**Programmable pattern sewing machine**

**Who and why**
- Public uniform workshops buy by tender. They sew labels and reinforcements by hand-guiding, with uneven results and much training.
- They want a table-mounted lockstitch machine that repeats stored patterns.

**What it must do**
- Sewing field 130 × 60 mm.
- First job: labels, with patterns up to 65 × 47 mm. Other work holders follow, changed with hand tools.
- 2,700 stitches a minute, at stitches up to 2 mm.
- Carry 0.5 kg of cloth and template.
- Admit folded work 12 mm thick, and hold it with at least 50 N.
- Cut the threads after each pattern.
- Let trainees choose patterns at the machine.

**Where it works**
- Two shifts a day in lint-laden air.
- 220 V single-phase mains, with the sewing drive rated at 550 W. Compressed air at 0.5 MPa is at every place.
- Workshops stock DPx17 needles with a 2.0 mm shank.
- Head, with all its movements while sewing: within 800 mm long, 600 mm wide and 470 mm above the table. The operator's panel may stand beside it.
- Head and panel: at most 80 kg.
- The underside can be serviced without taking the head off its table.
- Table, stand, pedals, thread stand and control box are supplied separately.

**Safety**
- ISO 10821 and IEC 60204-31.
- An emergency stop within reach, which must not move the work holder.

**Business**
- 600 machines a year.
- Tender price aim: €4,800 for head and panel. Bids are compared on price once the requirements are met.
- The maker is a machine works that builds sewing heads. Moulds must have no moving parts, and there is no money for press tools. Fitters set the timing by hand.

The designer's answer:

## What 2,700 stitches a minute asks for

One stitch takes 22 ms, and the work may move only while the needle is out of it: about half a turn, or 11 ms. A 2 mm step that speeds up and slows down evenly needs 4 × 0.002 / 0.011² = 66 m/s². That decides the feed layout.

The needle bar is the other hard case. Bar, stud and slide block weigh about 90 g. With a 20.6 mm crank and a 50 mm rod, the peak force is 0.09 × 0.0206 × 283² × 1.41 = 210 N.

## Keeping the feed motors off the carriage

I estimate the moving mass across the bed at 5 kg, with payload and the motor rotor's inertia.

| Layout | Force for a 2 mm stitch | Verdict |
|---|---|---|
| Second motor rides on the first axis | (5 + 1.8) × 66 = 450 N | Uses all of the motor's holding force |
| Both motors fixed to the bed | 5 × 66 = 330 N | Chosen |

The X table runs across the bed on two ball rails. It carries a wide ball rail for the clamp arm, which moves lengthwise. A round rack shaft pushes the arm through a yoke and a cross rod, and the arm slides along that rod when the X table moves. An eccentric bush in the arm is turned to match the rod's height.

Each motor has a 20-tooth, module 1 pinion, so its pitch radius is 10 mm. Rubber stops lie 1.6 mm beyond each end of the field.

## Holding the work with the air that is there

An electric clamp would need another motor and drive. The workshops have air and the price is tight, so two 20 mm cylinders rock a pair of levers. With the frame down, they give 2 × 157 N × 19.4 / 84.7 = 72 N before friction; I count on 60 N.

The frame's toe lands 1.5 mm before its heel, so the air presses the whole frame flat. The force acts about 220 mm ahead of the Y block and loads it with 16 N m, to be checked against the catalogue.

The air valve is detented and has two coils. It stays where it is without current, so a stop doesn't move the clamp.

## Needle, shuttle and shaft

A full rotary hook allows higher speeds, which nobody asks for, and needs a step-up drive. I choose a large oscillating shuttle. An eccentric of 12.6 mm throw rocks a sector on a 21 mm arm through 2 × asin(12.6/21) = 74°. The 51:17 teeth turn that into 221° at the shuttle. The driver has a slit hub, so a fitter can time it with one screw, and a shim behind the race sets the gap from point to needle.

The needle rod is aluminium to keep the moving mass low. Its weakest section is at the eyes: 2 × 2.5 × 6 = 30 mm², so 210 N gives 7 MPa.

The needle drive overhangs the front bush, which sees about 240 N from the needle bar. On 15 × 29.8 mm that is 0.54 MPa; at 2.1 m/s the product is 1.1 MPa·m/s, under the usual 1.8 for oil-filled bronze. The forces of take-up and counterweight must still be added. A sealed ball bearing carries the rear. The servo sits in line behind the pillar, without a belt.

The presser foot hops with each stitch: 2 × 3.7 × 40/74 = 4 mm. A stepper lifts it by 20 mm.

| Axis | Needed | Available |
|---|---|---|
| Main shaft | Friction to be measured | 1.8 N m rated, 5.4 peak |
| X feed | 330 N for half the time, so 330 / √2 = 233 N rms | 4.5 N m / 10 mm = 450 N holding, 225 N rated |
| Y feed, about 4 kg | 265 N, or 187 N rms | 4 N m / 10 mm = 400 N holding, 200 N rated |
| Clamp | 50 N | 60 N estimated |
| Presser lift | 22 N spring × 34/74 × 25 mm = 0.25 N m | 0.8 N m rated |
| Trimmer | Thread strength, to be tested | 0.4 N m / 14 mm = 29 N peak |

The trimmer's knife swings under the throat plate against a sprung fixed knife. A wiper then pulls the thread end clear.

## An iron frame within 80 kg

Aluminium castings would be lighter, but have well under the stiffness of iron at the same section. A welded frame needs many plates and stress relief before machining. The mass limit leaves room for iron, so bed and arm are iron castings, joined by four M8 bolts and two dowels.

| Pieces | Material | Process | What it asks of the shape |
|---|---|---|---|
| Bed, arm | Cast iron | Sand casting, machining | Draft, cored hollows, stock on joint faces |
| Face cover, top cover, clamp arm | Aluminium A356 | Sand casting, machining | Bosses under screws |
| Motor cover, hand pulley, panel shells | ABS | Injection moulding | One straight pull; the panel's bolt holes are drilled afterwards |
| X table, yoke, motor stand | Aluminium 6061-T6 | Milling | Access for cutters and drills |
| Shafts and bars | Steel C45 | Turning, hardening, grinding | Plain diameters |
| Levers, links, rods | Mostly steel C45 | Mostly laser cutting and reaming | Flat profiles |
| Needle crank, rock pin, studs under rollers | 16MnCr5 | Machining, case hardening, grinding | Ground journals |
| Shaft and bar bushes | Sintered bronze | Turning | Bore 0.03 mm wider, as pressing closes it; then sized with a mandrel |
| Trimmer knives | Tool steel O1 | Laser cutting, hardening, grinding | Stock on the ground faces |
| Work plate, feed plate | Stainless 304 | Laser cutting; feed plate bent | Chamfered edges |
| Feed cover | Aluminium 5052 | Laser cutting, bending | Thin, as it moves with the X table |

Laser-cut sheet needs no press tools. Motors, rails, rolling bearings, mitre gears, cylinders, shuttle and display are bought.

## Lint, leads and the operator

A sliding cover and a bellows close the feed. An oil cup feeds two wicks, one to the shuttle's rim and one to a felt on its gears.

A 7-inch touch display shows the patterns, where a keypad would need learned codes. It leans back 16° in its own housing beside the head.

Motor and encoder leads end in sockets on one rear plate. The three steppers' sockets are still alike in the model, as are those for servo, encoder and head, so each needs its own pin coding to keep the other plugs out. Hoses to the moving cylinders have a free loop on the left. The stop button has two normally closed contacts, one for each channel of the control box's safety relay. The feed has no brake and could run on if its power went at once. So the relay drops the coils' supply and has the drives brake, and cuts their power 0.5 s later. From the top speed of a 2 mm step, 2 × 2 mm / 11 ms = 0.36 m/s, braking at 66 m/s² takes the feed 5.5 ms.

## Building it and getting back in

The bed is filled first: sector, X motor, rails, table, lower shaft and shuttle, then trimmer, plates and clamp arm. The arm is bolted on, followed by the Y rack shaft and its motor. The main shaft slides in from the rear through the pieces it carries, and the servo closes the line. Needle, take-up and presser parts are then fitted in the head; the arm's covers, the wiring and the panel come last.

Four M4 screws free the clamp frame's bracket and two free the feed plate. The shuttle cover swings down for the bobbin. The head tips over to its left on two rubber-bushed hinges.

## Does it meet the brief?

| Target | Verdict |
|---|---|
| Field 130 × 60 mm | Met between the stops |
| Pattern 65 × 47 mm | To be tested: the 74 × 59 window less the foot's 7 × 9.8 leaves 67 × 49.2, so 1 mm is clear on each side. A 72 × 57 window would leave 65 × 47.2, with no clearance across the bed |
| 2,700 stitches a minute at 2 mm, with 0.5 kg | Missed by the sum: the X motor's 233 N rms is just over its rating, and torque falls with speed. A stronger motor must be picked by its torque at feed speed, with its own rotor counted. The Y motor's 187 N of 200 N rests on a guessed mass and must be checked the same way; then to be tested |
| 12 mm work | Missed: it goes in under the wiper wire, 15 mm up, but the foot must press it down to about 4 mm. The needle bar comes down to 13.5 mm above the feed plate, and the foot is 9 mm high beside it. Even a bare 3 mm sole would leave only 10.5 mm, so the buyer must be asked: may the folds be pressed to 4 mm at the seam? |
| 50 N hold | To be tested; 60 N expected |
| Thread cutting | To be tested |
| Stored patterns chosen by trainees | To be tested with users |
| 800 × 600 × 470 mm | Met: 714 × 539 × 421, with the feed cover at both stops; rear plugs have 86 mm beyond the cover screws |
| 80 kg | Met by estimate: 69.8 kg |
| 220 V, 550 W; air at 0.5 MPa | Drive: 1.8 N m × 283 rad/s = 509 W at full speed is within 550 W, but whether that turns the shaft hangs on its friction; the servo's 220 V supply is to be settled with the control box. Air: the clamp's 72 N is worked out at 0.5 MPa, and the hold test must confirm it |
| DPx17 needles | Met: 2.02 mm bore |
| Holder change with hand tools | Met: six screws, though the feed plate's two need fresh thread lock |
| Lint, two shifts | To be tested |
| Underside service on the table | Missed: it takes two people, and a stay must hold the tipped head, as it overbalances at about 46° and the thin feed cover, once it slides to its left stop, meets the table at about 53° |
| ISO 10821, IEC 60204-31 | Missed until the needle has its finger guard; the rest is to be tested |
| Stop within reach, leaves the holder still | Reach: met, on a plate beside the head, 100 mm left of the needle and 250 mm above the table. Clamp: met by the detented valve. Feed: to be tested, as it has no brake of its own; the drives bring it to rest before the safety relay's delayed contacts cut their power |
| Simple moulds, no press tools, timing by hand | Met: all four mouldings have one straight pull, sheet is laser-cut and bent, and one screw clamps the shuttle's timing |
| €4,800, at 600 machines a year | Not costed: pieces, bought parts and moulds must be priced for that number before the bid; air clamp, sand castings, laser-cut sheet and stock drives serve it |

Three weak spots remain. Tipping the head takes about 677 N × 162/343 = 320 N at the bed's near edge. I put its centre of gravity about 155 mm above the hinges, so past atan(162/155) = 46° it falls over to the left. If it slips it can crush a hand, so a gas spring must carry most of the weight and a locking stay must hold the head well short of 46°; both are to be sized from its measured centre of gravity. There is no separate finger guard at the needle. On the head it would have to clear the raised clamp frame, 30 + 3 = 33 mm up, and let a finger under, so it must ride on the presser foot, clear of frame, needle bar and wiper. The wiper wire limits how thick the work can be when it goes in, and the needle bar's lowest point how thick it can be under the foot.

The model that follows doesn't have the finger guard, the tipping gear, the stronger X motor or the sockets' coding yet. It can't be released until they are in, and the buyer has answered on the folds.

design.py (build123d, millimetres) builds the pieces and their assembly, and ends with product, the parts list, where each made piece names the folder of its shop programs. Part 1 of 6:

FILE: design.py
"""Programmable pattern sewing machine: 130 x 60 mm of feed travel, direct drive, air clamp, touch panel.

Frame and feed plate are changed with the job. The label frame that is fitted has a 74 x 59 window,
and the pattern is limited to 65 x 47 in it, which leaves the presser foot 1 on each side.
x runs along the arm from the needle to the motor, y across the bed, z up from the table.
The X feed runs along y and the Y feed along x, as the trade names them.
"""
import functools
from math import acos, asin, atan2, cos, degrees, dist, hypot, pi, radians, sin, sqrt, tan

from build123d import *


UP, DOWN, FRONT, BACK, NEAR, FAR = (0, 0, 1), (0, 0, -1), (-1, 0, 0), (1, 0, 0), (0, -1, 0), (0, 1, 0)
SIDES = (-1, 1)
RUN, TIGHT, SEATED = 0.03, 0.03, 0.04  # off a shaft that runs; onto one that is pressed in; onto a bush
GRIP = 0.02  # off the hole for a bought bearing or dowel
CLOSING = 0.03  # on a bush's bore, which closes so much when it is pressed in
ROLLER_PLAY = 0.03  # under a needle bearing's rollers; its journal is ground to h5
DRAFT = 1
EDGE_BREAK = 0.4  # on the cut edges that a hand meets, where a piece is too large for the tumbler
PITCH = {2: 0.4, 2.5: 0.45, 3: 0.5, 4: 0.7, 5: 0.8, 6: 1, 8: 1.25}
CLEAR = {2: 2.4, 2.5: 2.9, 3: 3.4, 4: 4.5, 5: 5.5, 6: 6.6, 8: 9}
PIVOT, SHIM = 5.5, (4, 8, 0.5)  # shoulder of a DIN 923 M4 screw; a DIN 988 washer

# Main levels and faces
PLATE_Z, SHAFT_Z, LOWER_Z = 125, 315, 93
SEAM_Z, COVER_Z, TOP_Z, CHIN_Z, THROAT_Z = 141, 373, 388, 210, 259
FACE_X, COVER_X, PILLAR_X, REAR_X = -10, 97, 336, 508
ARM_HALF, HEAD_LEFT = 38, 50
PILLAR_HALF = 74.5
ARM_WALL, ARM_STOCK = 9, 3.5
FLARE = ((258, ARM_HALF, 100), (340, PILLAR_HALF, 30))  # the arm widens into the pillar
HEAD_WALL_X, RIB_X = 49, 440  # walls that carry the main shaft
BED_FRONT, BED_REAR, BED_HALF, BED_TOP, BED_LOW = 115, 370, 181, 118, 16
BED_PARTING, BED_WALL, FOOT_H, DECK_Z = 100, 10, 7, 129
NOSE_X, NOSE_HALF, NOSE_TOP, NOSE_LOW = 18, 32, 120.5, 68  # cylinder bed
NOSE_FLAT, NOSE_FLAT_END = 31, 46  # its sides are milled for the shuttle cover
LEDGE_Z, PAD_Z, WELL_HALF, FRONT_PAD_X = 123, 24, 122, BED_FRONT - 1.2

# Needle and take-up
MAIN_D, BAR_D, PIN_D, STUD_D, ROD_PIN_D = 15, 7.2, 8, 12, 6
HK0606, HK0808, HK1212 = (ROD_PIN_D, 10, 6), (PIN_D, 12, 8), (12, 18, 12)  # needle roller bearings: bore, outside, width; each is one ring
NEEDLE_CRANK, NEEDLE_ROD, BAR_LOW, BAR_TOP = 20.6, 50, 181, 391
TAKE_CRANK, TAKE_PHASE, TAKE_COUPLER, TAKE_LINK, TAKE_EYE = 16, -35, 29, 24, (38, 50)  # top at 79 degrees; 120 of slack until the loop is cast off at 329
TAKE_PIVOT = (15, SHAFT_Z + 32)
ROD_X, WEB_X, TAKE_X, WEIGHT_X, HOP_X = 5.3, 11.5, 15.3, 24, 38.5
CRANK_SEAT, CRANK_FLAT, CRANK_SCREWS = 11.5, 3.3, (3.2, 8.8)
B695, B6805, B6810, REAR_BEARING = (5, 13, 4), (25, 37, 7), (50, 65, 7), (MAIN_D, 40, 12)  # sealed ball bearings: bore, outside, width
LINK_X, BEARING_HUB = TAKE_X + B695[2] + SHIM[2], 22
GUIDE_T, BLOCK_SIDE, BLOCK_PIN, BLOCK_FLANGE = 6, 12, 9, 2  # slide blocks that keep the bars from turning
MAIN_FROM, MAIN_TO, OIL_X = 25, 481, 53

# Intermediate presser
PRESSER_Y, PRESSER_Z, PRESSER_LIFT, FOOT_Z = 18, 276, 20, 151
HOP, HOP_PHASE, HOP_ROD = 3.7, 75, 56
LEVER_HOP, LEVER_LIFT, LIFT_CRANK, LIFT_LINK = 34, 40, 25, 51
LIFT_AXIS, LIFT_X, ADJUSTER_Z = (87, SHAFT_Z), HOP_X + 19, 368
LIFT_SENSOR_SCREWS = [(y, SHAFT_Z + 31.8) for y in (80, 87)]  # the sensor sees the lift crank's tip when the foot is up
LIFT_LEAD = (106, SHAFT_Z + 35.5)

# Shuttle drive
LOWER_D, RACE_D, RACE_X, RACE_FLAT = 12, 46, -4.3, 25
RACE_OUTSIDE, RING_D, RACE_GAP = 64, 50, 8  # the race is open to the thread loop so far to each side of the needle
THROW, THROW_PHASE, LONG_ROD, SECTOR_PIN = 12.6, 113, 200, 21  # the shuttle swings 221 degrees
SHUTTLE_MODULE, SECTOR_TEETH, SHUTTLE_TEETH, SECTOR_RISE, SECTOR_PIN_ANGLE = 1.25, 51, 17, 35, 159
LONG_ROD_X, SECTOR_X, GEAR_WIDTH = 453.5, 462, 12
DRIVER_FROM, DRIVER_TO, DRIVER_PLAY = 106, 262, 0.6  # the point meets the needle 2.5 up from its lowest, 1.8 above the eye
RACE_SHIM, RING_T = 0.5, 2.9  # the shim is picked to leave 0.05 to 0.1 between point and needle
WICK_AT, OIL_CUP_AT, FELT_AT, FELT_D = (15.5, -18.5), (162, 78), (15.5, 110), 8  # the gears' felt: radius and angle from the lower shaft
CATCH_AT, CATCH_T, CATCH_SHOULDER = (28.7, 4), 1.5, 2.5
SHUTTLE_HINGE, SHUTTLE_COVER_X, SHUTTLE_COVER_T, SHUTTLE_COVER_HALF = (37, 82), -20, 1.5, 34.2

# Feed
FIELD_X, FIELD_Y, FEED_Y, FEED_BACK = 130, 60, -22, 10
FEED_MODULE, FEED_TEETH, FEED_BACKLASH = 1, 20, 0.02  # each motor is pushed into mesh before its screws are tightened
FEED_R = FEED_MODULE * FEED_TEETH / 2
X_RAILS, X_RAIL_Z, X_RAIL_HOLES = (143, 316), 102, (-60, -20, 20, 60)
X_BLOCK_LENGTH, Y_BLOCK_LENGTH, SLEEVE_D, BUFFER_T, OVERRUN = 58.8, 54.8, 14, 6, 1.6  # the rubber stops lie just beyond the field
X_STOPS = [(x, s * ((FIELD_X + X_BLOCK_LENGTH + SLEEVE_D) / 2 + OVERRUN)) for x in X_RAILS for s in SIDES]
TABLE_LOW, TABLE_TOP, TROUGH, Y_RAIL_Z, BLOCK_H = 103, 123.5, (163, 293), 110, 16
X_RACK_X, X_MOTOR_X, X_MOTOR_Z, RACK_POST = 227, 246, 56, 82
Y_PINION, STAND_TOP, Y_SENSOR_X, X_SENSOR = (394, 15), 174, 412, (40, 71)
CROSS_X, CROSS_Z, YOKE_HALF, Y_SHAFT_D, Y_SHAFT_X = 208, 155, 95, 16, 268
SPIGOT_D, SPIGOT, SPIGOT_FLAT, YOKE_SCREWS = 14, 30, 6, (6, 15)
CROSS_HALF, CROSS_THROW, CROSS_SCREW_Y = 14, 0.8, 10  # the cross rod's bush is eccentric, and is turned to the rod's height
NEMA_HOLES, NEMA_PILOT = 47.14, 38.1  # NEMA 23 and 24 face

# Clamp; y counts from the middle of the clamp arm
CLAMP_UP, CLAMP_LIFT, FEED_PLATE_T = 17, 30, 1.2
FEED_PLATE_Z = PLATE_Z + 0.1
FRAME_Z = FEED_PLATE_Z + FEED_PLATE_T + CLAMP_UP
FRAME_TOE = 1.5  # the frame's toe lands first, and the air presses its heel down after it
WINDOW = (-50, 9, 37)
NOSE_PLATE_X, SLIDER_X, SLIDER_Z, ARM_FOOT = 74, 65, 208, (160, 234, 126, 138)
CLAMP_PIVOT, CLAMP_LEVER, CLAMP_TIE, CYLINDER_PIVOT = (157, 206), 86, (160, 228), (227, 194)
LEVER_Y, CYLINDER_Y, BAR_X, BRACKET_T = 14.1, 33, 28, 3

# Trimmer and wiper
KNIFE_PIVOT, KNIFE_ARM, KNIFE_REST, KNIFE_SWING, POCKET_Z = (-17, 2), 12, 112.5, 45, 122.7
TRIM_AXIS, TRIM_LEVER, TRIM_REST, TRIM_Z = (86, 60), 12, -112.5, 109
WIPER_PIVOT, WIPER_EYE, WIPER_AXIS, WIPER_CRANK, WIPER_SWING = (20, 200), (8, -11), (68, 197), 8, 35
WIPER_X, WIPER_T = -18, 3

# Fittings
PULLEY_X, PULLEY_D, PULLEY_FACE, PULLEY_BUSH_Y, BOSS_Y = 152, 72, 84, 54, 46
MITRE_MODULE, MITRE_TEETH = 1.25, 24
WINDER_X, WINDER_Z, WINDER_POST_X, CUTTER_X, LATCH_X = 250, 328.5, 494, 316, 216
WINDER_SWING, WINDER_ARM, WINDER_FLANGE, TYRE_R, TYRE_SQUEEZE = 5, 17, 3.1, 15, 0.5  # the drive wheel is slid along its shaft to set the squeeze
LATCH_SWING, LATCH_DWELL, TRIP_PIN, TRIP_PIN_D = 17, 4.5, (-18.5, -6), 3
LEAF_SCREWS = [(WINDER_X + x, 0) for x in (25, 32)]
TENSION_AT, PRE_TENSION_AT, RECESS = (37, 264), (51, 354), 1.5
TENSION_FOOT, RELEASE_D, RELEASE, RELEASE_LEAD = 20, 16, 0.7, (-26, 271)  # a solenoid in the main tension opens its discs
STOP_AT, GUARD_Z, GUARD_X = (100, 250), 243, 21
MOTOR_COVER_X, MOTOR_COVER_WALL = 611, 3
PANEL_AT, PANEL_TURN, PANEL_LEAN, PANEL_WALL, PANEL_SPLIT, PANEL_DEPTH = (486, -439, 131), -93, 16, 2.5, 10, 26

# Screw and plug places
ARM_BOLTS = [(x, s * 56) for x in (362, 488) for s in SIDES]
ARM_DOWELS = [(375, 62), (474, -62)]
FIXTURE_HOLES = [(x, s * 155) for x in (175, 290) for s in SIDES]  # under the side covers
FEET = [(x, s * y) for x, y in ((133, 164), (440, 64)) for s in SIDES]
TOP_SCREWS = [(x, s * y) for x, y in ((114, 22), (356, 61), (488, 61)) for s in SIDES]
FACE_SCREWS = [(33, 374), (33, 348), (31, 226)]
GUIDE_SCREWS = [(35, 252), (35, 290)]
MOTOR_SCREWS = [(a * 31.8, SHAFT_Z + b * 31.8) for a in SIDES for b in SIDES]  # 80 mm servo flange, 90 mm circle
SPACERS = [(s * 62, z) for z in (134, 352) for s in SIDES]
BOARD_AT, BOARD_SIZE, BOARD_HOLES = (12, 222), (100, 70), [(a * 45, b * 30) for a in SIDES for b in SIDES]
PLATE_SCREWS = [(120, y) for y in (-125, -45, 45, 125)]
THROAT_SCREWS = [(x, s * 23) for x in (28, 58) for s in SIDES]
RACE_SCREWS = [(s * 26, -12) for s in SIDES]
FRONT_SCREWS = [(-112, 47), (-112, 102)]
SIDE_COVER = (127, 343)
SIDE_SCREWS = [(x, 152) for x in (SIDE_COVER[0] + 23, SIDE_COVER[1] - 23)]
BOTH_SIDE_SCREWS = [(x, s * y) for s in SIDES for x, y in SIDE_SCREWS]
TAG_SCREWS = [(290, 42), (338, 42)]
BRACKET_SCREWS = [(x, s * 62) for x in (206, 226) for s in SIDES]
STAND_SCREWS = [(Y_PINION[0], -27), (Y_PINION[0], 52)]
TRIM_SCREWS = [(TRIM_AXIS[0] + s * 9, 27) for s in SIDES]
LIFT_SCREWS = [(LIFT_X + 11, SHAFT_Z + s * 38) for s in SIDES]
LINK_COVER_SCREWS, WIPER_SCREWS = [(10.5, 262), (10.5, 336)], [(-3, 240), (-3, 264)]
SOCKET_ROWS, SOCKET_PITCH, SOCKET_X = (46, 76), 32, 594
SOCKETS = {name: (SOCKET_PITCH * (k - (len(row) - 1) / 2), z) for z, row in zip(SOCKET_ROWS, (("air", "x", "y", "lift"), ("servo", "encoder", "head"))) for k, name in enumerate(row)}
STEPPERS = ("x", "y", "lift")
SOCKET_SCREWS, VALVE_SCREWS, TILT_SCREWS, EARTH_AT = [SOCKETS["air"], SOCKETS["lift"]], [(-52, 112), (-32, 112)], [(50, 92), (66, 92)], (-62, 82)
GUARD_POSTS, CLIPS = (128, 236), [(180, 300), (228, 300), (420, 300)]
HOSE_CLIPS, HOSE_LOOP = [(372, 232), (450, 270)], 200  # the hoses loop so far out to the left
HINGE_AT, HINGE_SEATS, HINGE_D, HINGE_SHOULDER = (162, 30), ((BED_FRONT + 2.5, FRONT), (BED_REAR - 3, BACK)), 10, 20
GUARD_SCREWS = [(GUARD_X, y) for y in (-5, -16)]
ARM_CABLES, BED_CABLES, TRIM_LEAD = (-48, 186), (-32, 80), (92, 70)  # holes with grommets
GUIDES = [(-3, -ARM_HALF, 283), (58, RECESS - ARM_HALF, 286), (-3, -ARM_HALF, 231)]
CHIN_SCREW, CHIN_PAD, CHIN_HOLE = (9, -21), (9, 22, 218, 232), (16, 223)
SLACK_AT, SLACK_D = (19, 258), 2
SPARE_HOLES = [(76, RECESS - ARM_HALF, 275), (92, RECESS - ARM_HALF, 275), (450, -PILLAR_HALF, 362), (476, -PILLAR_HALF, 362)]
SMALL_PLUGS = [((226, -ARM_HALF, 300), NEAR), ((403, -PILLAR_HALF, 288), NEAR), ((431, -PILLAR_HALF, 258), NEAR), *(((x, 0, TOP_Z), UP) for x in (OIL_X, 68, 84))]
LARGE_PLUGS, BED_PLUGS = [((186, -BOSS_Y, 337), NEAR), ((412, -PILLAR_HALF, 231), NEAR)], [(439, 79), (486, 53)]
NEMA_SCREWS = [(a * NEMA_HOLES / 2, b * NEMA_HOLES / 2) for a in SIDES for b in SIDES]
X_BLOCK_SCREWS = [(x + a * 12.5, b * 12.5) for x in X_RAILS for a in SIDES for b in SIDES]  # MGN15H
Y_BLOCK_SCREWS = [(CROSS_X + a * 10, b * 22.5) for a in SIDES for b in SIDES]  # MGW15C
X_BLOCK_SEAT, Y_BLOCK_SEAT = TABLE_TOP - 2.8, ARM_FOOT[3] - 3.6  # the screws end 0.6 or more short of the blocks' floors
Y_RAIL_X = sum(TROUGH) / 2
Y_RAIL_SCREWS = [(Y_RAIL_X + a * 40, b * 11.5) for a in (-1, 0, 1) for b in SIDES]
FEED_COVER_SCREWS = [(x, s * 35) for x in (220, 280) for s in SIDES]
FEED_PLATE_SCREWS, FEED_CLAMP_T = [(s * 12, 133) for s in SIDES], 4
GIB_SCREWS, SLIDER_SCREWS = [(s * 26, z) for s in SIDES for z in (171, 219)], [(s * 7, z) for s in SIDES for z in (176, 191)]
PANEL_SCREWS = [(s * x, y) for x, y in ((50, 99), (56, -96)) for s in SIDES]
PANEL_BOARD_AT, PANEL_BOARD_SIZE, PANEL_BOARD_HOLES = (0, 30), (80, 60), [(a * 35, b * 25) for a in SIDES for b in SIDES]
PANEL_CABLE = (-38, -28)
NAME_PLATE_AT, NAME_PLATE = (439, 119), (84, 37)
HEAD_PLUGS = dict(trimmer=(-36, 24), wiper=(-26, 24), release=(-16, 24), valve=(-1, 24), x_home=(12, 24), y_home=(23.5, 24), lift_home=(35, 24),
                  stop=(34, -25), tilt=(41, -11), box=(2, -25))
PANEL_PLUGS = dict(box=(-15, -22), display=(15, -22))


# ---------------------------------------------------------------- plane geometry

def polar(centre, radius, angle):
    return centre[0] + radius * cos(radians(angle)), centre[1] + radius * sin(radians(angle))


def heading(a, b):
    return degrees(atan2(b[1] - a[1], b[0] - a[0]))


def meet(a, ra, b, rb, side):
    """Where a link of length ra from a meets one of length rb from b; side 1 is left of a to b."""
    span = dist(a, b)
    return polar(a, ra, heading(a, b) + side * degrees(acos((ra * ra + span * span - rb * rb) / (2 * ra * span))))


def rect(x0, x1, y0, y1, r=0):
    return [(x0, y0, r), (x1, y0, r), (x1, y1, r), (x0, y1, r)]


def outline(points, inset=0):
    """A face through corners (x, y) or (x, y, radius), drawn smaller all round by inset."""
    spots = [Vector(*p[:2]) for p in points]
    way = 1 if sum(a.cross(b).Z for a, b in zip(spots, spots[1:] + spots[:1])) > 0 else -1
    corners = []
    for k, p in enumerate(points):
        u, v = (spots[k] - spots[k - 1]).normalized(), (spots[(k + 1) % len(spots)] - spots[k]).normalized()
        turn = atan2(u.cross(v).Z, u.dot(v))
        tip = spots[k] + Vector(-u.Y - v.Y, u.X + v.X) * (way * inset / (1 + u.dot(v)))
        r = max(p[2] - inset * (1 if turn * way > 0 else -1), 0.3) if len(p) > 2 and p[2] else 0
        leg = r * tan(abs(turn) / 2)
        corners.append((tip - u * leg, tip + (v - u).normalized() * (r / cos(turn / 2) - r), tip + v * leg) if r else (tip,))
    edges = []
    for corner, following in zip(corners, corners[1:] + corners[:1]):
        edges += [Edge.make_three_point_arc(*corner)] if len(corner) > 1 else []
        edges += [Edge.make_line(corner[-1], following[0])] if (corner[-1] - following[0]).length > 1e-6 else []
    face = Face(Wire(edges))
    return face if face.normal_at().Z > 0 else -face


def hull(*circles):
    """A lever's outline, anticlockwise round circles (x, y, r); a negative radius is a hollow."""
    ends = []
    for a, b in zip(circles, circles[1:] + circles[:1]):
        angle = heading(a, b) - degrees(acos((a[2] - b[2]) / dist(a[:2], b[:2])))
        ends.append((angle, polar(a, a[2], angle), polar(b, b[2], angle)))
    edges = []
    for c, before, after in zip(circles, ends[-1:] + ends[:-1], ends):
        sweep = (after[0] - before[0]) % 360 - (360 if c[2] < 0 else 0)
        edges += [Edge.make_three_point_arc(before[2], polar(c, c[2], before[0] + sweep / 2), after[1]), Edge.make_line(after[1], after[2])]
    return Face(Wire(edges))


def fan(r0, r1, a0, a1):
    """Part of a ring."""
    inner, outer = ([polar((0, 0), r, a) for a in (a0, (a0 + a1) / 2, a1)] for r in (r0, r1))
    return Face(Wire([Edge.make_line(inner[0], outer[0]), Edge.make_three_point_arc(*outer), Edge.make_line(outer[2], inner[2]), Edge.make_three_point_arc(*inner[::-1])]))


def flank(module, teeth, backlash, steps=4):
    """An involute flank from root to tip, as (radius, half the tooth's angle); 20 degrees."""
    pitch, involute = module * teeth / 2, lambda a: tan(a) - a
    base, root, tip = pitch * cos(radians(20)), pitch - 1.25 * module, pitch + module
    half = lambda r: degrees((pi * module / 2 - backlash) / (2 * pitch) + involute(radians(20)) - involute(acos(min(base / r, 1))))
    low = max(base, root)
    return [(root, half(root))] * (root < base) + [(r, half(r)) for r in (low + (tip - low) * k / steps for k in range(steps + 1))]


def gear(module, teeth, backlash=0.06):
    """A spur gear's face, with a tooth on +X."""
    side, edges = flank(module, teeth, backlash), []
    for k in range(teeth):
        mid = 360 * k / teeth
        rising, falling = ([polar((0, 0), r, mid + s * a) for r, a in side] for s in SIDES)
        for points in (rising, falling):
            edges += [Edge.make_line(*points[:-4])] * (len(points) > 5) if len(points) > 5 else []
            edges += [Edge.make_three_point_arc(*points[-5::2])]
        edges += [Edge.make_line(rising[-1], falling[-1]), Edge.make_line(falling[0], polar((0, 0), side[0][0], mid + 360 / teeth - side[0][1]))]
    return Face(Wire(edges))


def rack_gaps(first, last):
    """Tooth gaps of a feed rack along X: the pitch line is Y = 0, the teeth point to +Y, and gap 0 is on X = 0."""
    half = lambda y: pi * FEED_MODULE / 4 + FEED_BACKLASH / 2 + y * tan(radians(20))
    low, high = -1.25 * FEED_MODULE, 1.1 * FEED_MODULE
    return [outline([(k * pi * FEED_MODULE + s * half(y), y) for s, y in ((-1, low), (1, low), (1, high), (-1, high))]) for k in range(first, last + 1)]


def drafted(plane, points, up, down=0, angle=DRAFT, inset=0):
    """A prism that narrows both ways from its parting plane."""
    levels = [-down] * bool(down) + [0] + [up] * bool(up)
    return Solid.make_loft([plane * Pos(0, 0, h) * outline(points, inset + abs(h) * tan(radians(angle))).outer_wire() for h in levels], ruled=True)


def block(x0, x1, y0, y1, z0, z1, r=0):
    return Solid.extrude(Pos(0, 0, z0) * outline(rect(x0, x1, y0, y1, r)), (0, 0, z1 - z0))


def post(start, way, length, d, end_d=None):
    plane = Plane(start, z_dir=way)
    return Solid.make_cone(d / 2, end_d / 2, length, plane) if end_d else Solid.make_cylinder(d / 2, length, plane)


def at(point, way=UP, x_way=None):
    return Plane(point, x_dir=x_way, z_dir=way).location


def upright(x, point, angle=0):
    """The place of a piece that works across the arm: its Z along the arm, turned by angle."""
    return at((x, *point), BACK, FAR) * Rot(0, 0, angle)


def on_x(x, places):
    return [(x, y, z) for y, z in places]


def on_y(y, places):
    return [(x, y, z) for x, z in places]


def on_z(z, places):
    return [(x, y, z) for x, y in places]


def shifted(centre, places):
    return [(centre[0] + a, centre[1] + b) for a, b in places]


# ---------------------------------------------------------------- features

FEATURES, BUILDING = {}, []


def piece(make):
    """Builds a piece once, and keeps the list of its features. It may be asked for as "blank" or "undrilled"."""
    @functools.cache
    @functools.wraps(make)
    def built(stage="finished"):
        BUILDING.append(dict(stage=stage, holes=[], cuts=[], threads=[], knurls=[]))
        shape = make()
        FEATURES[make.__name__] = BUILDING.pop()
        return shape
    return built


def turned(outside, inside=(), edge=0.3):
    """The half section of a turned piece from points (diameter, z), with its square edges broken."""
    points = [(d / 2, z) for d, z in outside] + ([(d / 2, z) for d, z in inside[::-1]] or [(0, outside[-1][1]), (0, outside[0][1])])
    broken = []
    for a, b, c in zip(points[-1:] + points[:-1], points, points[1:] + points[:1]):
        u, v = Vector(*b) - Vector(*a), Vector(*c) - Vector(*b)
        if edge and b[0] and u.cross(v).Z > 0 and abs(u.dot(v)) < 1e-9 and min(u.length, v.length) > 2.2 * edge:
            broken += [tuple(Vector(*b) - u.normalized() * edge)[:2], tuple(Vector(*b) + v.normalized() * edge)[:2]]
        elif u.length:
            broken.append(b)
    if BUILDING:
        BUILDING[-1]["profile"] = broken
    return Plane.XZ * outline(broken)


def steps(start, *parts):
    """Points for turned() from a start and (diameter, end) pairs."""
    ends = [start] + [z for _, z in parts]
    return [(d, z) for (d, _), pair in zip(parts, zip(ends, ends[1:])) for z in pair]


def bent(path, thickness, radius):
    """The section of a bent sheet in the XZ plane: path is its one face, and the metal lies to the left of it."""
    spots, near, far = [Vector(*p) for p in path], [], []
    for k, p in enumerate(spots):
        u = (p - spots[k - 1] if k else spots[1] - p).normalized()
        v = (spots[k + 1] - p).normalized() if k < len(spots) - 1 else u
        other, turn = p + Vector(-u.Y - v.Y, u.X + v.X) * (thickness / (1 + u.dot(v))), round(u.cross(v).Z, 6)
        near.append((p.X, p.Y, turn and radius + thickness * (turn > 0)))
        far.append((other.X, other.Y, turn and radius + thickness * (turn < 0)))
    BUILDING[-1]["fold"] = (path, thickness, radius)
    return Plane.XZ * outline(near + far[::-1])


def machine(plane, points, height):
    """Mills away what stands on an outline, down to its plane."""
    BUILDING[-1]["cuts"].append((plane, points, height))
    if BUILDING[-1]["stage"] != "blank":
        extrude(plane * outline(points), height, dir=plane.z_dir, mode=Mode.SUBTRACT)


def hole(kind, d, depth, places, way, shape, **more):
    BUILDING[-1]["holes"] += [dict(kind=kind, d=d, depth=depth, at=tuple(p), way=tuple(Vector(way).normalized()), **more) for p in places]
    if BUILDING[-1]["stage"] == "finished":
        tool = Solid.revolve(Plane.XZ * outline([(0, shape[0][1]), *((w / 2, z) for w, z in shape), (0, shape[-1][1])]), 360, Axis.Z)
        add([at(p, way) * tool for p in places], mode=Mode.SUBTRACT)


def drill(d, depth, places, way=UP, blind=False):
    hole("drill", d, depth, places, way, steps(1, (d, -depth)), blind=blind)


def ream(d, depth, places, way=UP, blind=False, lead=0.3):
    """An H7 hole with a lead-in."""
    mouth = [(d + 2 * lead, 1), (d + 2 * lead, 0)] if lead else []
    hole("ream", d, depth, places, way, mouth + steps(-lead if lead else 1, (d, -depth), *[(d - 0.2, -depth - 0.8)] * blind), blind=blind, lead=lead)


def tap(d, depth, places, way=UP, blind=True, pitch=None):
    pitch = pitch or PITCH[d]
    hole("tap", d, depth, places, way, steps(1, (d, -depth), *[(d - pitch, -depth - 2.5 * pitch)] * blind), blind=blind, pitch=pitch)
    BUILDING[-1]["threads"] += [{"male": False, "d": d, "pitch": pitch, "from": list(p), "to": list(Vector(p) - Vector(way).normalized() * depth)} for p in places]


def spot(d, places, way=UP, above=3):
    """A counterbore or spot face whose floor is at the places."""
    hole("spot", d, above, places, way, steps(above, (d, 0)))


def sink(d, places, way=UP):
    """A countersink for an ISO 10642 screw of size d."""
    hole("sink", 2.24 * d, 0.62 * d, places, way, [(2.24 * d, 1), (2.24 * d, 0), (d, -0.62 * d)])


def break_mouth(d, places, way=UP):
    """Countersinks the rim of a hole that lies open to the hand."""
    rim = d + 2 * EDGE_BREAK
    hole("sink", rim, EDGE_BREAK, places, way, [(rim, 1), (rim, 0), (d, -EDGE_BREAK)])


def lead_in(d, places, way=UP, lead=0.5):
    """A chamfer at the far mouth of a hole."""
    hole("lead-in", d + 2 * lead, lead, places, way, [(d + 2 * lead, 1), (d + 2 * lead, 0), (d, -lead)])


def thread(d, z0, z1, pitch=None):
    """An outside thread, from its tip at z0."""
    BUILDING[-1]["threads"].append({"male": True, "d": d, "pitch": pitch or PITCH[d], "from": [0, 0, z0], "to": [0, 0, z1]})


def knurl(d, z0, z1):
    BUILDING[-1]["knurls"].append((d, z0, z1))


def slit(width, level, u0, u1, v0, v1):
    """A saw cut about the plane y = level; u runs along x and v along z."""
    if finished():
        add(block(u0, u1, level - width / 2, level + width / 2, v0, v1), mode=Mode.SUBTRACT)


def finished():
    """False while the piece still has its stock for grinding, hobbing or setting."""
    return BUILDING[-1]["stage"] == "finished"


def break_edges(part, *levels):
    """Chamfers the rims of the flats at (axis, level)."""
    if finished():
        flats = [face for axis, level in levels for face in part.faces().filter_by(axis) if abs(face.center().dot(axis.direction) - level) < 1e-6]
        chamfer({edge for face in flats for edge in face.outer_wire().edges()}, EDGE_BREAK)


def floor(way, level):
    """A plane at level that looks along way, with the two other axes in the order x, y, z (mirrored where it must be)."""
    origin = [level * abs(w) for w in way]
    return Plane(origin, x_dir=FAR if way[0] else BACK, z_dir=way)


def face_off(way, level, u0, u1, v0, v1, height=6, r=0):
    """A machined flat that looks along an axis; u and v are the two other axes in the order x, y, z."""
    plane = floor(way, level)
    flip = round(sum(plane.y_dir))
    machine(plane, rect(u0, u1, *sorted((flip * v0, flip * v1)), r), height)


# ---------------------------------------------------------------- the linkages as they stand

MAIN = (0, SHAFT_Z)
NEEDLE_PIN = polar(MAIN, NEEDLE_CRANK, 90)
STUD_Z = NEEDLE_PIN[1] - NEEDLE_ROD
TAKE_PIN = polar(MAIN, TAKE_CRANK, 90 + TAKE_PHASE)
TAKE_JOINT = meet(TAKE_PIN, TAKE_COUPLER, TAKE_PIVOT, TAKE_LINK, 1)
TAKE_ANGLE = heading(TAKE_PIN, TAKE_JOINT)

HOP_CENTRE, PRESSER_PIN = polar(MAIN, HOP, HOP_PHASE), (PRESSER_Y, PRESSER_Z)
HOP_JOINT = meet(HOP_CENTRE, HOP_ROD, PRESSER_PIN, LEVER_HOP, -1)
LIFT_JOINT = polar(PRESSER_PIN, LEVER_LIFT, heading(HOP_JOINT, PRESSER_PIN))
LIFT_PIN = meet(LIFT_AXIS, LIFT_CRANK, LIFT_JOINT, LIFT_LINK, -1)
LOW_PIN = (PRESSER_Y, PRESSER_Z - PRESSER_LIFT)
LOW_JOINT = polar(LOW_PIN, LEVER_LIFT, heading(meet(HOP_CENTRE, HOP_ROD, LOW_PIN, LEVER_HOP, -1), LOW_PIN))
LIFT_SWING = round((heading(LIFT_AXIS, meet(LIFT_AXIS, LIFT_CRANK, LOW_JOINT, LIFT_LINK, -1)) - heading(LIFT_AXIS, LIFT_PIN)) % 360)

LOWER = (0, LOWER_Z)
SECTOR_AXIS = polar(LOWER, SHUTTLE_MODULE * (SECTOR_TEETH + SHUTTLE_TEETH) / 2, SECTOR_RISE)
THROW_CENTRE = polar(MAIN, THROW, THROW_PHASE)
ROCK_PIN = meet(SECTOR_AXIS, SECTOR_PIN, THROW_CENTRE, LONG_ROD, -1)
SECTOR_ANGLE = heading(SECTOR_AXIS, ROCK_PIN) - SECTOR_PIN_ANGLE
PINION_STEP = 360 / SHUTTLE_TEETH
PINION_ANGLE = (SECTOR_RISE + PINION_STEP / 2 + (SECTOR_RISE + 180 - SECTOR_ANGLE) * SECTOR_TEETH / SHUTTLE_TEETH + PINION_STEP / 2) % PINION_STEP - PINION_STEP / 2

CLAMP_NOSE = (CLAMP_PIVOT[0] - sqrt(CLAMP_LEVER**2 - (SLIDER_Z - CLAMP_PIVOT[1]) ** 2), SLIDER_Z)
CYLINDER_LENGTH = dist(CYLINDER_PIVOT, CLAMP_TIE)
CYLINDER_WAY = tuple(Vector(CLAMP_TIE[0] - CYLINDER_PIVOT[0], 0, CLAMP_TIE[1] - CYLINDER_PIVOT[1]).normalized())

KNIFE_PIN, TRIM_PIN = polar(KNIFE_PIVOT, KNIFE_ARM, KNIFE_REST), polar(TRIM_AXIS, TRIM_LEVER, TRIM_REST)
KNIFE_LINK = dist(KNIFE_PIN, TRIM_PIN)
TRIM_SWING = round(heading(TRIM_AXIS, meet(TRIM_AXIS, TRIM_LEVER, polar(KNIFE_PIVOT, KNIFE_ARM, KNIFE_REST - KNIFE_SWING), KNIFE_LINK, 1)) - TRIM_REST)
WIPER_JOINT, WIPER_PIN = shifted(WIPER_PIVOT, [WIPER_EYE])[0], polar(WIPER_AXIS, WIPER_CRANK, -78)

FLARE_ANGLE = heading(*FLARE)
FLARE_OUT = (-sin(radians(FLARE_ANGLE)), -cos(radians(FLARE_ANGLE)), 0)
THREAD_POSTS = [((189, -ARM_HALF, 364), NEAR), ((328, -ARM_HALF - (328 - FLARE[0][0]) * tan(radians(FLARE_ANGLE)), 355), FLARE_OUT)]
BED_OUT = (0, -cos(radians(DRAFT)), -sin(radians(DRAFT)))  # the bed's near walls lean in below the parting
CHIN_OUT, CHIN_SEAT = (0, -sin(radians(DRAFT)), -cos(radians(DRAFT))), (*CHIN_SCREW, CHIN_Z - CHIN_SCREW[1] * tan(radians(DRAFT)))
CUP_OUT, CUP_SEAT = (BED_OUT[1], 0, BED_OUT[2]), (BED_FRONT - 0.5 + (BED_PARTING - OIL_CUP_AT[1]) * tan(radians(DRAFT)), *OIL_CUP_AT)
GEAR_FELT = polar(LOWER, *FELT_AT)


def on_bed(half, places):
    return [(x, (BED_PARTING - z) * tan(radians(DRAFT)) - half, z) for x, z in places]


# ---------------------------------------------------------------- castings and covers

def arm_plan(x0, x1, left=ARM_HALF):
    """The arm seen from above; the head is wider on its left."""
    bulge = [(COVER_X, ARM_HALF, 18), (78, left, 18)] if left > ARM_HALF else []
    return [(x0, -ARM_HALF), *((x, -y, r) for x, y, r in FLARE), (x1, -PILLAR_HALF), (x1, PILLAR_HALF), *FLARE[::-1], *bulge, (x0, left)]


@functools.cache
def arm_skin():
    """The arm as cast, with stock on its joint faces; it parts on y = 0."""
    front, rear, low, seat = FACE_X - ARM_STOCK, REAR_X + ARM_STOCK, SEAM_Z - ARM_STOCK, COVER_Z + ARM_STOCK
    side = [(front, CHIN_Z), (22, CHIN_Z, 20), (60, 246, 60), (88, THROAT_Z, 40), (PILLAR_X, THROAT_Z, 48), (PILLAR_X, low), (rear, low), (rear, seat),
            (COVER_X + 4, seat), (COVER_X + 2, TOP_Z + 2.5), (front, TOP_Z + 2.5)]
    with BuildPart() as skin:
        add(drafted(Plane.XZ, side, PILLAR_HALF + 2, PILLAR_HALF + 2))
        extrude(outline(arm_plan(front - 5, rear + 5, HEAD_LEFT)), 400, mode=Mode.INTERSECT)
        outer = [e for e in skin.edges() if min(abs(v.Y) for v in e.vertices()) > 30]
        fillet([e for e in outer if front + 2 < e.center().X < PILLAR_X + 3 and low + 5 < e.center().Z < THROAT_Z + 2 and not abs(e.tangent_at(0.5).Z) > 0.9999], 14)
        fillet([e for e in skin.edges() if min(abs(v.Y) for v in e.vertices()) > 30 and min(v.Z for v in e.vertices()) > TOP_Z], 6)
        plug_x, _, plug_z = LARGE_PLUGS[0][0]
        add(Solid.make_loft([Plane.XZ.offset(y) * hull((PULLEY_X, SHAFT_Z, 38 + grow), (plug_x, plug_z, 13 + grow)).outer_wire() for y, grow in ((ARM_HALF - 1, 4.5), (BOSS_Y, 0))], ruled=True))
        add(post((PULLEY_X, 1 - BOSS_Y, SHAFT_Z), NEAR, PULLEY_BUSH_Y - BOSS_Y + 3.5, 38, 36))
        add(drafted(Plane.XZ.offset(ARM_HALF - 1), rect(3, 32, 288, 383, 8), 5, angle=35))  # pad round the take-up slot
        add(drafted(Plane.XZ.offset(ARM_HALF - 6), rect(*CHIN_PAD, 2), 7.2, angle=4))
        for recess in (rect(22, 66, 240, 292, 7), rect(70, 101, 250, 282, 7)):
            add(drafted(Plane.XZ.offset(ARM_HALF + 1), recess, 0, 1 + RECESS, 30), mode=Mode.SUBTRACT)
    return skin.part


@functools.cache
def arm_room():
    """The hollow of beam and pillar, and that of the head."""
    inner, near, left = PILLAR_X + ARM_WALL + 1, 8 - ARM_HALF, HEAD_LEFT - 8
    side = [(58, 268, 4), (inner, 268, 56), (inner, SEAM_Z - 10), (REAR_X - 10, SEAM_Z - 10), (REAR_X - 10, COVER_Z + 10), (COVER_X + 9, COVER_Z + 10), (COVER_X + 9, COVER_Z - 6, 4), (58, COVER_Z - 6, 4)]
    with BuildPart() as room:
        extrude(Plane.XZ * outline(side), 90, both=True)
        extrude(outline([(*p[:2], p[2] if len(p) > 2 else 14) for p in arm_plan(40, REAR_X - 1.5)], ARM_WALL), 400, mode=Mode.INTERSECT)
        add([block(x0, x1, *sorted((s * 48, s * 80)), SEAM_Z - 20, SEAM_Z + 26, 6) for s in SIDES for x0, x1 in ((330, 382), (471 + 6 * s, 515))], mode=Mode.SUBTRACT)  # bolt pads
        add([block(x - 8, x + 8, *sorted((y - y / abs(y) * 7, y + y / abs(y) * 25)), COVER_Z - 18, COVER_Z + 20, 6) for x, y in TOP_SCREWS], mode=Mode.SUBTRACT)
        add(block(RIB_X - 14, RIB_X, -80, 80, SHAFT_Z - 27, SHAFT_Z + 27), mode=Mode.SUBTRACT)  # bridge for the rear bearing
        add([post((50, 0, SHAFT_Z), BACK, 22, 34), post((340, 0, CROSS_Z), BACK, 13, 36), post((REAR_X - 22, 0, CROSS_Z), BACK, 20, 36)], mode=Mode.SUBTRACT)
        add([post((x, 0, THROAT_Z), UP, 17, 18) for x in GUARD_POSTS], mode=Mode.SUBTRACT)
        add(post((REAR_X - 14, 0, SHAFT_Z), BACK, 24, 64))  # motor pilot
    with BuildPart() as head:
        extrude(Plane.XZ * outline([(-20, 232), (32, 232, 8), (HEAD_WALL_X - 1.5, 244, 4), (HEAD_WALL_X - 1.5, 380, 4), (11, 380, 4), (11, 363, 4), (-20, 363)]), 60, both=True)
        extrude(Plane.YZ * outline(rect(near, left, 231, 381, 9)), 60, both=True, mode=Mode.INTERSECT)
        add([block(-30, 3, 28, 60, 225, 299, 3), block(-30, 3, 27, 60, 340, 370, 3)], mode=Mode.SUBTRACT)  # bosses for guide plate and face cover
        add(drafted(Plane.XZ.offset(-left + 4), rect(22, HOP_X + 6, 239, 338, 5), 0, 16))  # window for the presser lever
        add(drafted(Plane.XZ.offset(ARM_HALF - 12), rect(TAKE_X - 2, TAKE_X + 5, 291, 378, 3), 18))  # take-up slot
    return room.part, head.part


@piece
def make_arm():
    with BuildPart() as part:
        add(arm_skin())
        add(arm_room(), mode=Mode.SUBTRACT)
        face_off(DOWN, SEAM_Z, PILLAR_X - 5, REAR_X + 8, -85, 85)
        face_off(UP, TOP_Z, -20, COVER_X + 8, -45, 55)
        face_off(UP, COVER_Z, COVER_X, REAR_X + 8, -85, 85, 20)
        face_off(FRONT, FACE_X, -45, 55, CHIN_Z - 5, TOP_Z + 5)
        face_off(BACK, REAR_X, -85, 85, SEAM_Z - 5, COVER_Z + 5)
        face_off(NEAR, -PULLEY_BUSH_Y, PULLEY_X - 20, PULLEY_X + 20, SHAFT_Z - 20, SHAFT_Z + 20, 2.5)  # it sets the mitre gears' mesh
        break_edges(part, (Axis.X, FACE_X), (Axis.Z, TOP_Z), (Axis.X, REAR_X))
        # shafts and bars
        spot(33, [(HEAD_WALL_X, *MAIN)], FRONT)
        ream(22, 27, [(HEAD_WALL_X, *MAIN)], FRONT)
        ream(STUD_D, 14, [(HEAD_WALL_X - 1.5, *TAKE_PIVOT)], FRONT, lead=0)
        ream(70, 11, [(REAR_X, *MAIN)], BACK, lead=0)
        spot(REAR_BEARING[1] - 3, [(RIB_X - 16, *MAIN)], BACK, 17)
        ream(REAR_BEARING[1] - GRIP, REAR_BEARING[2], [(RIB_X, *MAIN)], BACK, lead=0)  # N7
        ream(22, REAR_X - PILLAR_X + 1, [(REAR_X, 0, CROSS_Z)], BACK)
        ream(22, 27, [(PULLEY_X, -PULLEY_BUSH_Y, SHAFT_Z)], NEAR)
        ream(14, TOP_Z - CHIN_Z + 0.5, [(0, 0, TOP_Z)])
        ream(14, 23, [(0, PRESSER_Y, CHIN_Z + 0.3)], DOWN)
        drill(5, TOP_Z - SHAFT_Z - 10, [(OIL_X, 0, TOP_Z)])  # oil way from the first plug to the front bush
        tap(12, 26, [(0, PRESSER_Y, TOP_Z)], blind=False, pitch=1)
        # fastenings
        tap(8, 20, on_z(SEAM_Z, ARM_BOLTS), DOWN)
        ream(8.05, 12, on_z(SEAM_Z, ARM_DOWELS), DOWN, blind=True)
        spot(13, [(x, 0, THROAT_Z + 1) for x in GUARD_POSTS], DOWN)
        tap(5, 11, [(x, 0, THROAT_Z + 1) for x in GUARD_POSTS], DOWN)
        tap(4, 11, on_z(COVER_Z, TOP_SCREWS))
        tap(4, 9, on_z(TOP_Z, GUARD_SCREWS), blind=False)
        tap(4, 9, on_x(FACE_X, FACE_SCREWS), FRONT)
        tap(3, 8, on_x(FACE_X, GUIDE_SCREWS), FRONT)
        tap(5, 11, on_x(REAR_X, MOTOR_SCREWS + SPACERS[2:]), BACK, blind=False)
        tap(3, 7, on_x(REAR_X, shifted(BOARD_AT, BOARD_HOLES)), BACK)
        drill(24, 13, [(REAR_X, *ARM_CABLES)], BACK)
        tap(5, 10, on_y(HEAD_LEFT, LIFT_SCREWS), FAR)
        tap(4, 9, on_y(HEAD_LEFT, LINK_COVER_SCREWS), FAR, blind=False)
        tap(4, 8, on_y(HEAD_LEFT, WIPER_SCREWS), FAR)
        tap(4, 10, [(x, ARM_HALF if x < PILLAR_X else PILLAR_HALF, z) for x, z in CLIPS + HOSE_CLIPS], FAR, blind=False)
        tap(TENSION_FOOT, 7, [(TENSION_AT[0], RECESS - ARM_HALF, TENSION_AT[1])], NEAR, blind=False, pitch=1)
        drill(4, 15, [(HEAD_WALL_X - 1.5, *RELEASE_LEAD)], FRONT)
        tap(3, 6.5, [CHIN_SEAT], CHIN_OUT)
        tap(3, 5, chin := on_y(-ARM_HALF - 1.2, [CHIN_HOLE]), NEAR)
        break_mouth(3, chin, NEAR)
        tap(6, 9, on_y(-ARM_HALF, [PRE_TENSION_AT]), NEAR)
        tap(3, 6.5, GUIDES, NEAR)
        tap(4, 10, SPARE_HOLES, NEAR, blind=False)
        break_mouth(4, SPARE_HOLES, NEAR)
        tap(SLACK_D, 5.2, on_y(-ARM_HALF, [SLACK_AT]), NEAR)
        for place, way in THREAD_POSTS:
            tap(5, 10, [place], way, blind=False)
        drill(10, 10, [p for p, way in SMALL_PLUGS if way == NEAR], NEAR)
        spot(10, [(OIL_X, 0, TOP_Z - 6)], above=6)
        drill(10, 22, [p for p, way in SMALL_PLUGS if way == UP][1:])  # oil for the front bush's rear end
        drill(20, BOSS_Y - ARM_HALF + 10, [p for p, way in LARGE_PLUGS], NEAR)
    return part.part


BED_PLANE = Plane.XY.offset(BED_PARTING)
STERN_HALF = PILLAR_HALF + 3


@functools.cache
def bed_skin():
    """The bed as cast, with stock on its joint faces."""
    def body(points, z0, z1):
        return drafted(BED_PLANE, points, z1 - BED_PARTING, BED_PARTING - z0)

    with BuildPart() as skin:
        add(body(rect(BED_FRONT - 0.5, BED_REAR, -BED_HALF, BED_HALF, 18), FOOT_H, BED_TOP))
        fillet(skin.edges().group_by(Axis.Z)[-1], 4)
        # the walls stand clear of the table between the front feet, and a notch is left in each side
        add(drafted(Plane.XY.offset(FOOT_H - 1), rect(90, 150, -151, 151), BED_LOW - FOOT_H + 1, angle=25), mode=Mode.SUBTRACT)
        add(drafted(Plane.XY.offset(FOOT_H - 1), rect(166, 400, -200, 200), BED_LOW - FOOT_H + 1, angle=2), mode=Mode.SUBTRACT)
        add([drafted(Plane.XY.offset(FOOT_H - 1), rect(166, 266, *sorted((s * 150, s * 210))), 28 - FOOT_H + 1, angle=2) for s in SIDES], mode=Mode.SUBTRACT)
        add(body([(PILLAR_X - 1, -STERN_HALF, 14), (REAR_X + 4, -STERN_HALF), (REAR_X + 4, STERN_HALF), (PILLAR_X - 1, STERN_HALF, 14)], BED_LOW, SEAM_Z + 2.5))
        nose = body(rect(NOSE_X - 3, BED_FRONT + 6, -NOSE_HALF - 0.5, NOSE_HALF + 0.5), NOSE_LOW, NOSE_TOP + 2)
        add(nose.fillet(8, nose.edges().group_by(Axis.Z)[0].filter_by(Axis.X)))
        add(drafted(Plane.XY.offset(BED_TOP - 6), rect(BED_FRONT + 0.2, 125, -140, 140, 3), LEDGE_Z + 2 - BED_TOP + 6))  # ledge for the work plate
        add(body(rect(BED_FRONT - 4, BED_FRONT + 5, -126, -50), 40, 110))  # pad for the front cover
        add([post((x, y, BED_LOW + 4), DOWN, BED_LOW + 4 - FOOT_H, 23, 22) for x, y in FEET[2:]])
    return skin.part


@functools.cache
def bed_room():
    """The bed's hollow, open below and in the feed well."""
    def body(points, z0, z1):
        return drafted(BED_PLANE, points, z1 - BED_PARTING, BED_PARTING - z0)

    front, half = BED_FRONT + BED_WALL + 0.5, BED_HALF - BED_WALL
    with BuildPart() as room:
        add(body(rect(front, BED_REAR - BED_WALL, -half, half, 10), -10, BED_TOP - 7))
        add(block(front + 0.5, PILLAR_X - 2, -WELL_HALF, WELL_HALF, BED_PARTING + 1, BED_TOP + 1, 6))
        add(body(rect(PILLAR_X + 9, REAR_X - BED_WALL, BED_WALL - STERN_HALF, STERN_HALF - BED_WALL, 6), -10, DECK_Z - 1))
        add(block(PILLAR_X - 1.5, PILLAR_X + 10, -STERN_HALF - 8, STERN_HALF + 8, LOWER_Z + 9, 150), mode=Mode.SUBTRACT)
        add(block(RIB_X - 10, 478, -14, 66, DECK_Z - 4, SEAM_Z + 3.5, 6))  # way for the long rod
        add(body(rect(NOSE_X + 26, front + 5, -22, 22, 4), NOSE_LOW - 1, 104) - block(BED_FRONT - 4, 140, -30, 30, 0, LOWER_Z - 14))
        for s in SIDES:
            y0, y1 = sorted((s * 9, s * 175))
            add([block(110, X_RAILS[0] + 10, y0, y1, 88, X_RAIL_Z - 3), block(X_RAILS[1] - 10, PILLAR_X + 14, y0, y1, 88, X_RAIL_Z - 3)], mode=Mode.SUBTRACT)  # rail ledges
            add([block(PILLAR_X + 13, BED_REAR, *sorted((s * (STERN_HALF - BED_WALL - 0.5), s * STERN_HALF)), BED_LOW - 30, DECK_Z), block(PILLAR_X, BED_REAR, *sorted((s * 72, s * 175)), 88, X_RAIL_Z - 3)], mode=Mode.SUBTRACT)
            add([block(x - 8, x + 8, *sorted((s * 9, s * 111)), 90, X_RAIL_Z + 2) for x in X_RAILS], mode=Mode.SUBTRACT)
            add(block(110, PILLAR_X + 16, *sorted((s * 56, s * 72)), PAD_Z + 5, 56), mode=Mode.SUBTRACT)  # ribs for the X motor
            add(block(196, 236, *sorted((s * 56, s * 72)), PAD_Z - 2, 40), mode=Mode.SUBTRACT)
        add([post((x, y, -20), UP, 60, 24) for x, y in FEET], mode=Mode.SUBTRACT)
        add([post((SECTOR_X + GEAR_WIDTH + 2.5, *SECTOR_AXIS), BACK, 30, 26), *(post((SECTOR_X + GEAR_WIDTH + 2.5, *p), BACK, 30, d) for p, d in ((LOWER, 30), (GEAR_FELT, 17)))], mode=Mode.SUBTRACT)
    return room.part

@piece
def make_bed():
    with BuildPart() as part:
        add(bed_skin())
        add(bed_room(), mode=Mode.SUBTRACT)
        face_off(UP, SEAM_Z, PILLAR_X - 5, REAR_X + 8, -85, 85)
        face_off(UP, LEDGE_Z, BED_FRONT - 2, 128, -145, 145)
        face_off(UP, NOSE_TOP, 10, BED_FRONT - 1, -40, 40)
        face_off(UP, NOSE_TOP - 1.5, 5, 80, 7, 20.5)  # way for the knife link
        face_off(UP, TRIM_Z, TRIM_AXIS[0] - 19, TRIM_AXIS[0] + 19, 7, 50, 15, 6)
        for x in X_RAILS:
            face_off(UP, X_RAIL_Z, x - 9, x + 9, -112, 112)
        face_off(DOWN, PAD_Z, 194, 238, -75, 75, 4)
        face_off(FRONT, NOSE_X, -40, 40, NOSE_LOW - 5, NOSE_TOP + 5)
        face_off(FRONT, FRONT_PAD_X, -128, -48, 38, 112, 4)
        for s in SIDES:
            face_off(FRONT, NOSE_FLAT_END, *sorted((s * NOSE_FLAT, s * 36)), NOSE_LOW - 5, NOSE_TOP + 5, NOSE_FLAT_END - NOSE_X)
            tap(4, 7, on_y(s * NOSE_FLAT, [SHUTTLE_HINGE]), (0, s, 0))
        face_off(BACK, REAR_X, -85, 85, BED_LOW - 3, SEAM_Z + 5)
        stern = Face(part.faces().filter_by(Axis.X).sort_by(Axis.X)[-1].outer_wire()).moved(Pos(X=-EDGE_BREAK))
        break_edges(part, (Axis.Z, SEAM_Z), (Axis.X, NOSE_X))
        if finished():  # the rear rim's chamfer runs across the parting line
            bevel = extrude(stern, EDGE_BREAK, BACK, taper=45, mode=Mode.PRIVATE)
            add(block(REAR_X - EDGE_BREAK, REAR_X + 1, -85, 85, BED_LOW - 3, SEAM_Z + 5) - bevel, mode=Mode.SUBTRACT)
        ream(18, 27, [(NOSE_X, *LOWER)], FRONT)
        ream(18, 32, [(REAR_X, *LOWER)], BACK)
        ream(12, 32, [(REAR_X, *SECTOR_AXIS)], BACK)
        drill(9, 14, on_z(SEAM_Z, ARM_BOLTS))
        drill(CLEAR[6], 8, on_z(BED_TOP, FIXTURE_HOLES))
        spot(14, on_z(DECK_Z, ARM_BOLTS), DOWN, 2)
        ream(8 - GRIP, 13.5, on_z(SEAM_Z, ARM_DOWELS))
        ream(8 - GRIP, 9, on_z(X_RAIL_Z, X_STOPS), blind=True)
        tap(5, 13.5, on_z(SEAM_Z, STAND_SCREWS), blind=False)
        tap(3, 8, on_z(LEDGE_Z, PLATE_SCREWS) + [(x, y, X_RAIL_Z) for x in X_RAILS for y in X_RAIL_HOLES])
        tap(3, 8, on_z(NOSE_TOP, THROAT_SCREWS))
        tap(4, 9, on_z(TRIM_Z, TRIM_SCREWS))
        tap(4, 7.5, on_z(BED_TOP, BOTH_SIDE_SCREWS), blind=False)
        tap(6, 12, on_z(PAD_Z, BRACKET_SCREWS) + on_z(FOOT_H, FEET), DOWN)
        tap(3, 11, on_x(NOSE_X, shifted(LOWER, RACE_SCREWS)), FRONT)
        tap(4, 8, on_x(FRONT_PAD_X, FRONT_SCREWS), FRONT)
        drill(24, 15, [(FRONT_PAD_X, -88, 70)], FRONT)  # hand hole to the X rack
        drill(8, 14, [(BED_FRONT, *TRIM_LEAD)], FRONT)
        drill(4, 27, on_x(NOSE_X, shifted(LOWER, [WICK_AT])), FRONT)
        tap(5, 11, on_x(REAR_X, SPACERS[:2]), BACK)
        tap(4, 11, on_x(REAR_X, SOCKET_SCREWS + [EARTH_AT]), BACK, blind=False)
        tap(3, 7, on_x(REAR_X, VALVE_SCREWS + TILT_SCREWS), BACK)
        drill(24, 11, [(REAR_X, *BED_CABLES)], BACK)
        tap(8, 13, [CUP_SEAT], CUP_OUT, blind=False)
        drill(FELT_D, 32, [(REAR_X, *GEAR_FELT)], BACK)
        for x, way in HINGE_SEATS:
            spot(16, [(x, *HINGE_AT)], way)
            tap(8, 15, [(x, *HINGE_AT)], way, blind=way == FRONT)
        drill(20, 14, on_bed(STERN_HALF, BED_PLUGS), BED_OUT)
        tap(2, 5, on_bed(BED_HALF, TAG_SCREWS), BED_OUT)
        drill(2.5, 5, on_bed(BED_HALF, [(287, 64), (339, 64)]), BED_OUT, blind=True)
    return part.part


FACE_DEPTH, FACE_WALL, FACE_SLOPE, CAST_STOCK = 29, 4, 18, 1.5


def face_body(inset):
    """The face cover's outside, or the hollow in it; Z points forward from the joint face, X across the arm to the pulley's side."""
    def section(depth):
        lean = depth * tan(radians(FACE_SLOPE))
        near, left, low = ARM_HALF - lean, HEAD_LEFT - depth / 8, CHIN_Z + 0.5 + depth / 9
        points = [(near, low, 15), (near, TOP_Z - depth / 10, 6), (-left, TOP_Z - depth / 10, 6), (-left, low, 15 + lean)]
        return Pos(0, 0, depth) * outline(points, inset).outer_wire()

    front = FACE_DEPTH - inset
    with BuildPart() as body:
        add(Solid.make_loft([section(-CAST_STOCK - inset), section(front + 1)], ruled=True))
        extrude(Plane.YZ * outline([(400, front), (250, front, 40), (190, front - 17), (190, 40), (400, 40)]), 70, both=True, mode=Mode.SUBTRACT)  # the chin falls back
        fillet([e for e in body.edges() if min(v.Z for v in e.vertices()) > 5 and not (e.length > 40 and 240 < e.center().Y < 260)], 3.5 if not inset else 1.5)
    return body.part


FACE_SEAT = 14  # how far the screw heads bear from the joint face
FACE_GUIDE = (ARM_HALF - 12 * tan(radians(FACE_SLOPE)), 268, 12), (cos(radians(FACE_SLOPE)), 0, sin(radians(FACE_SLOPE)))
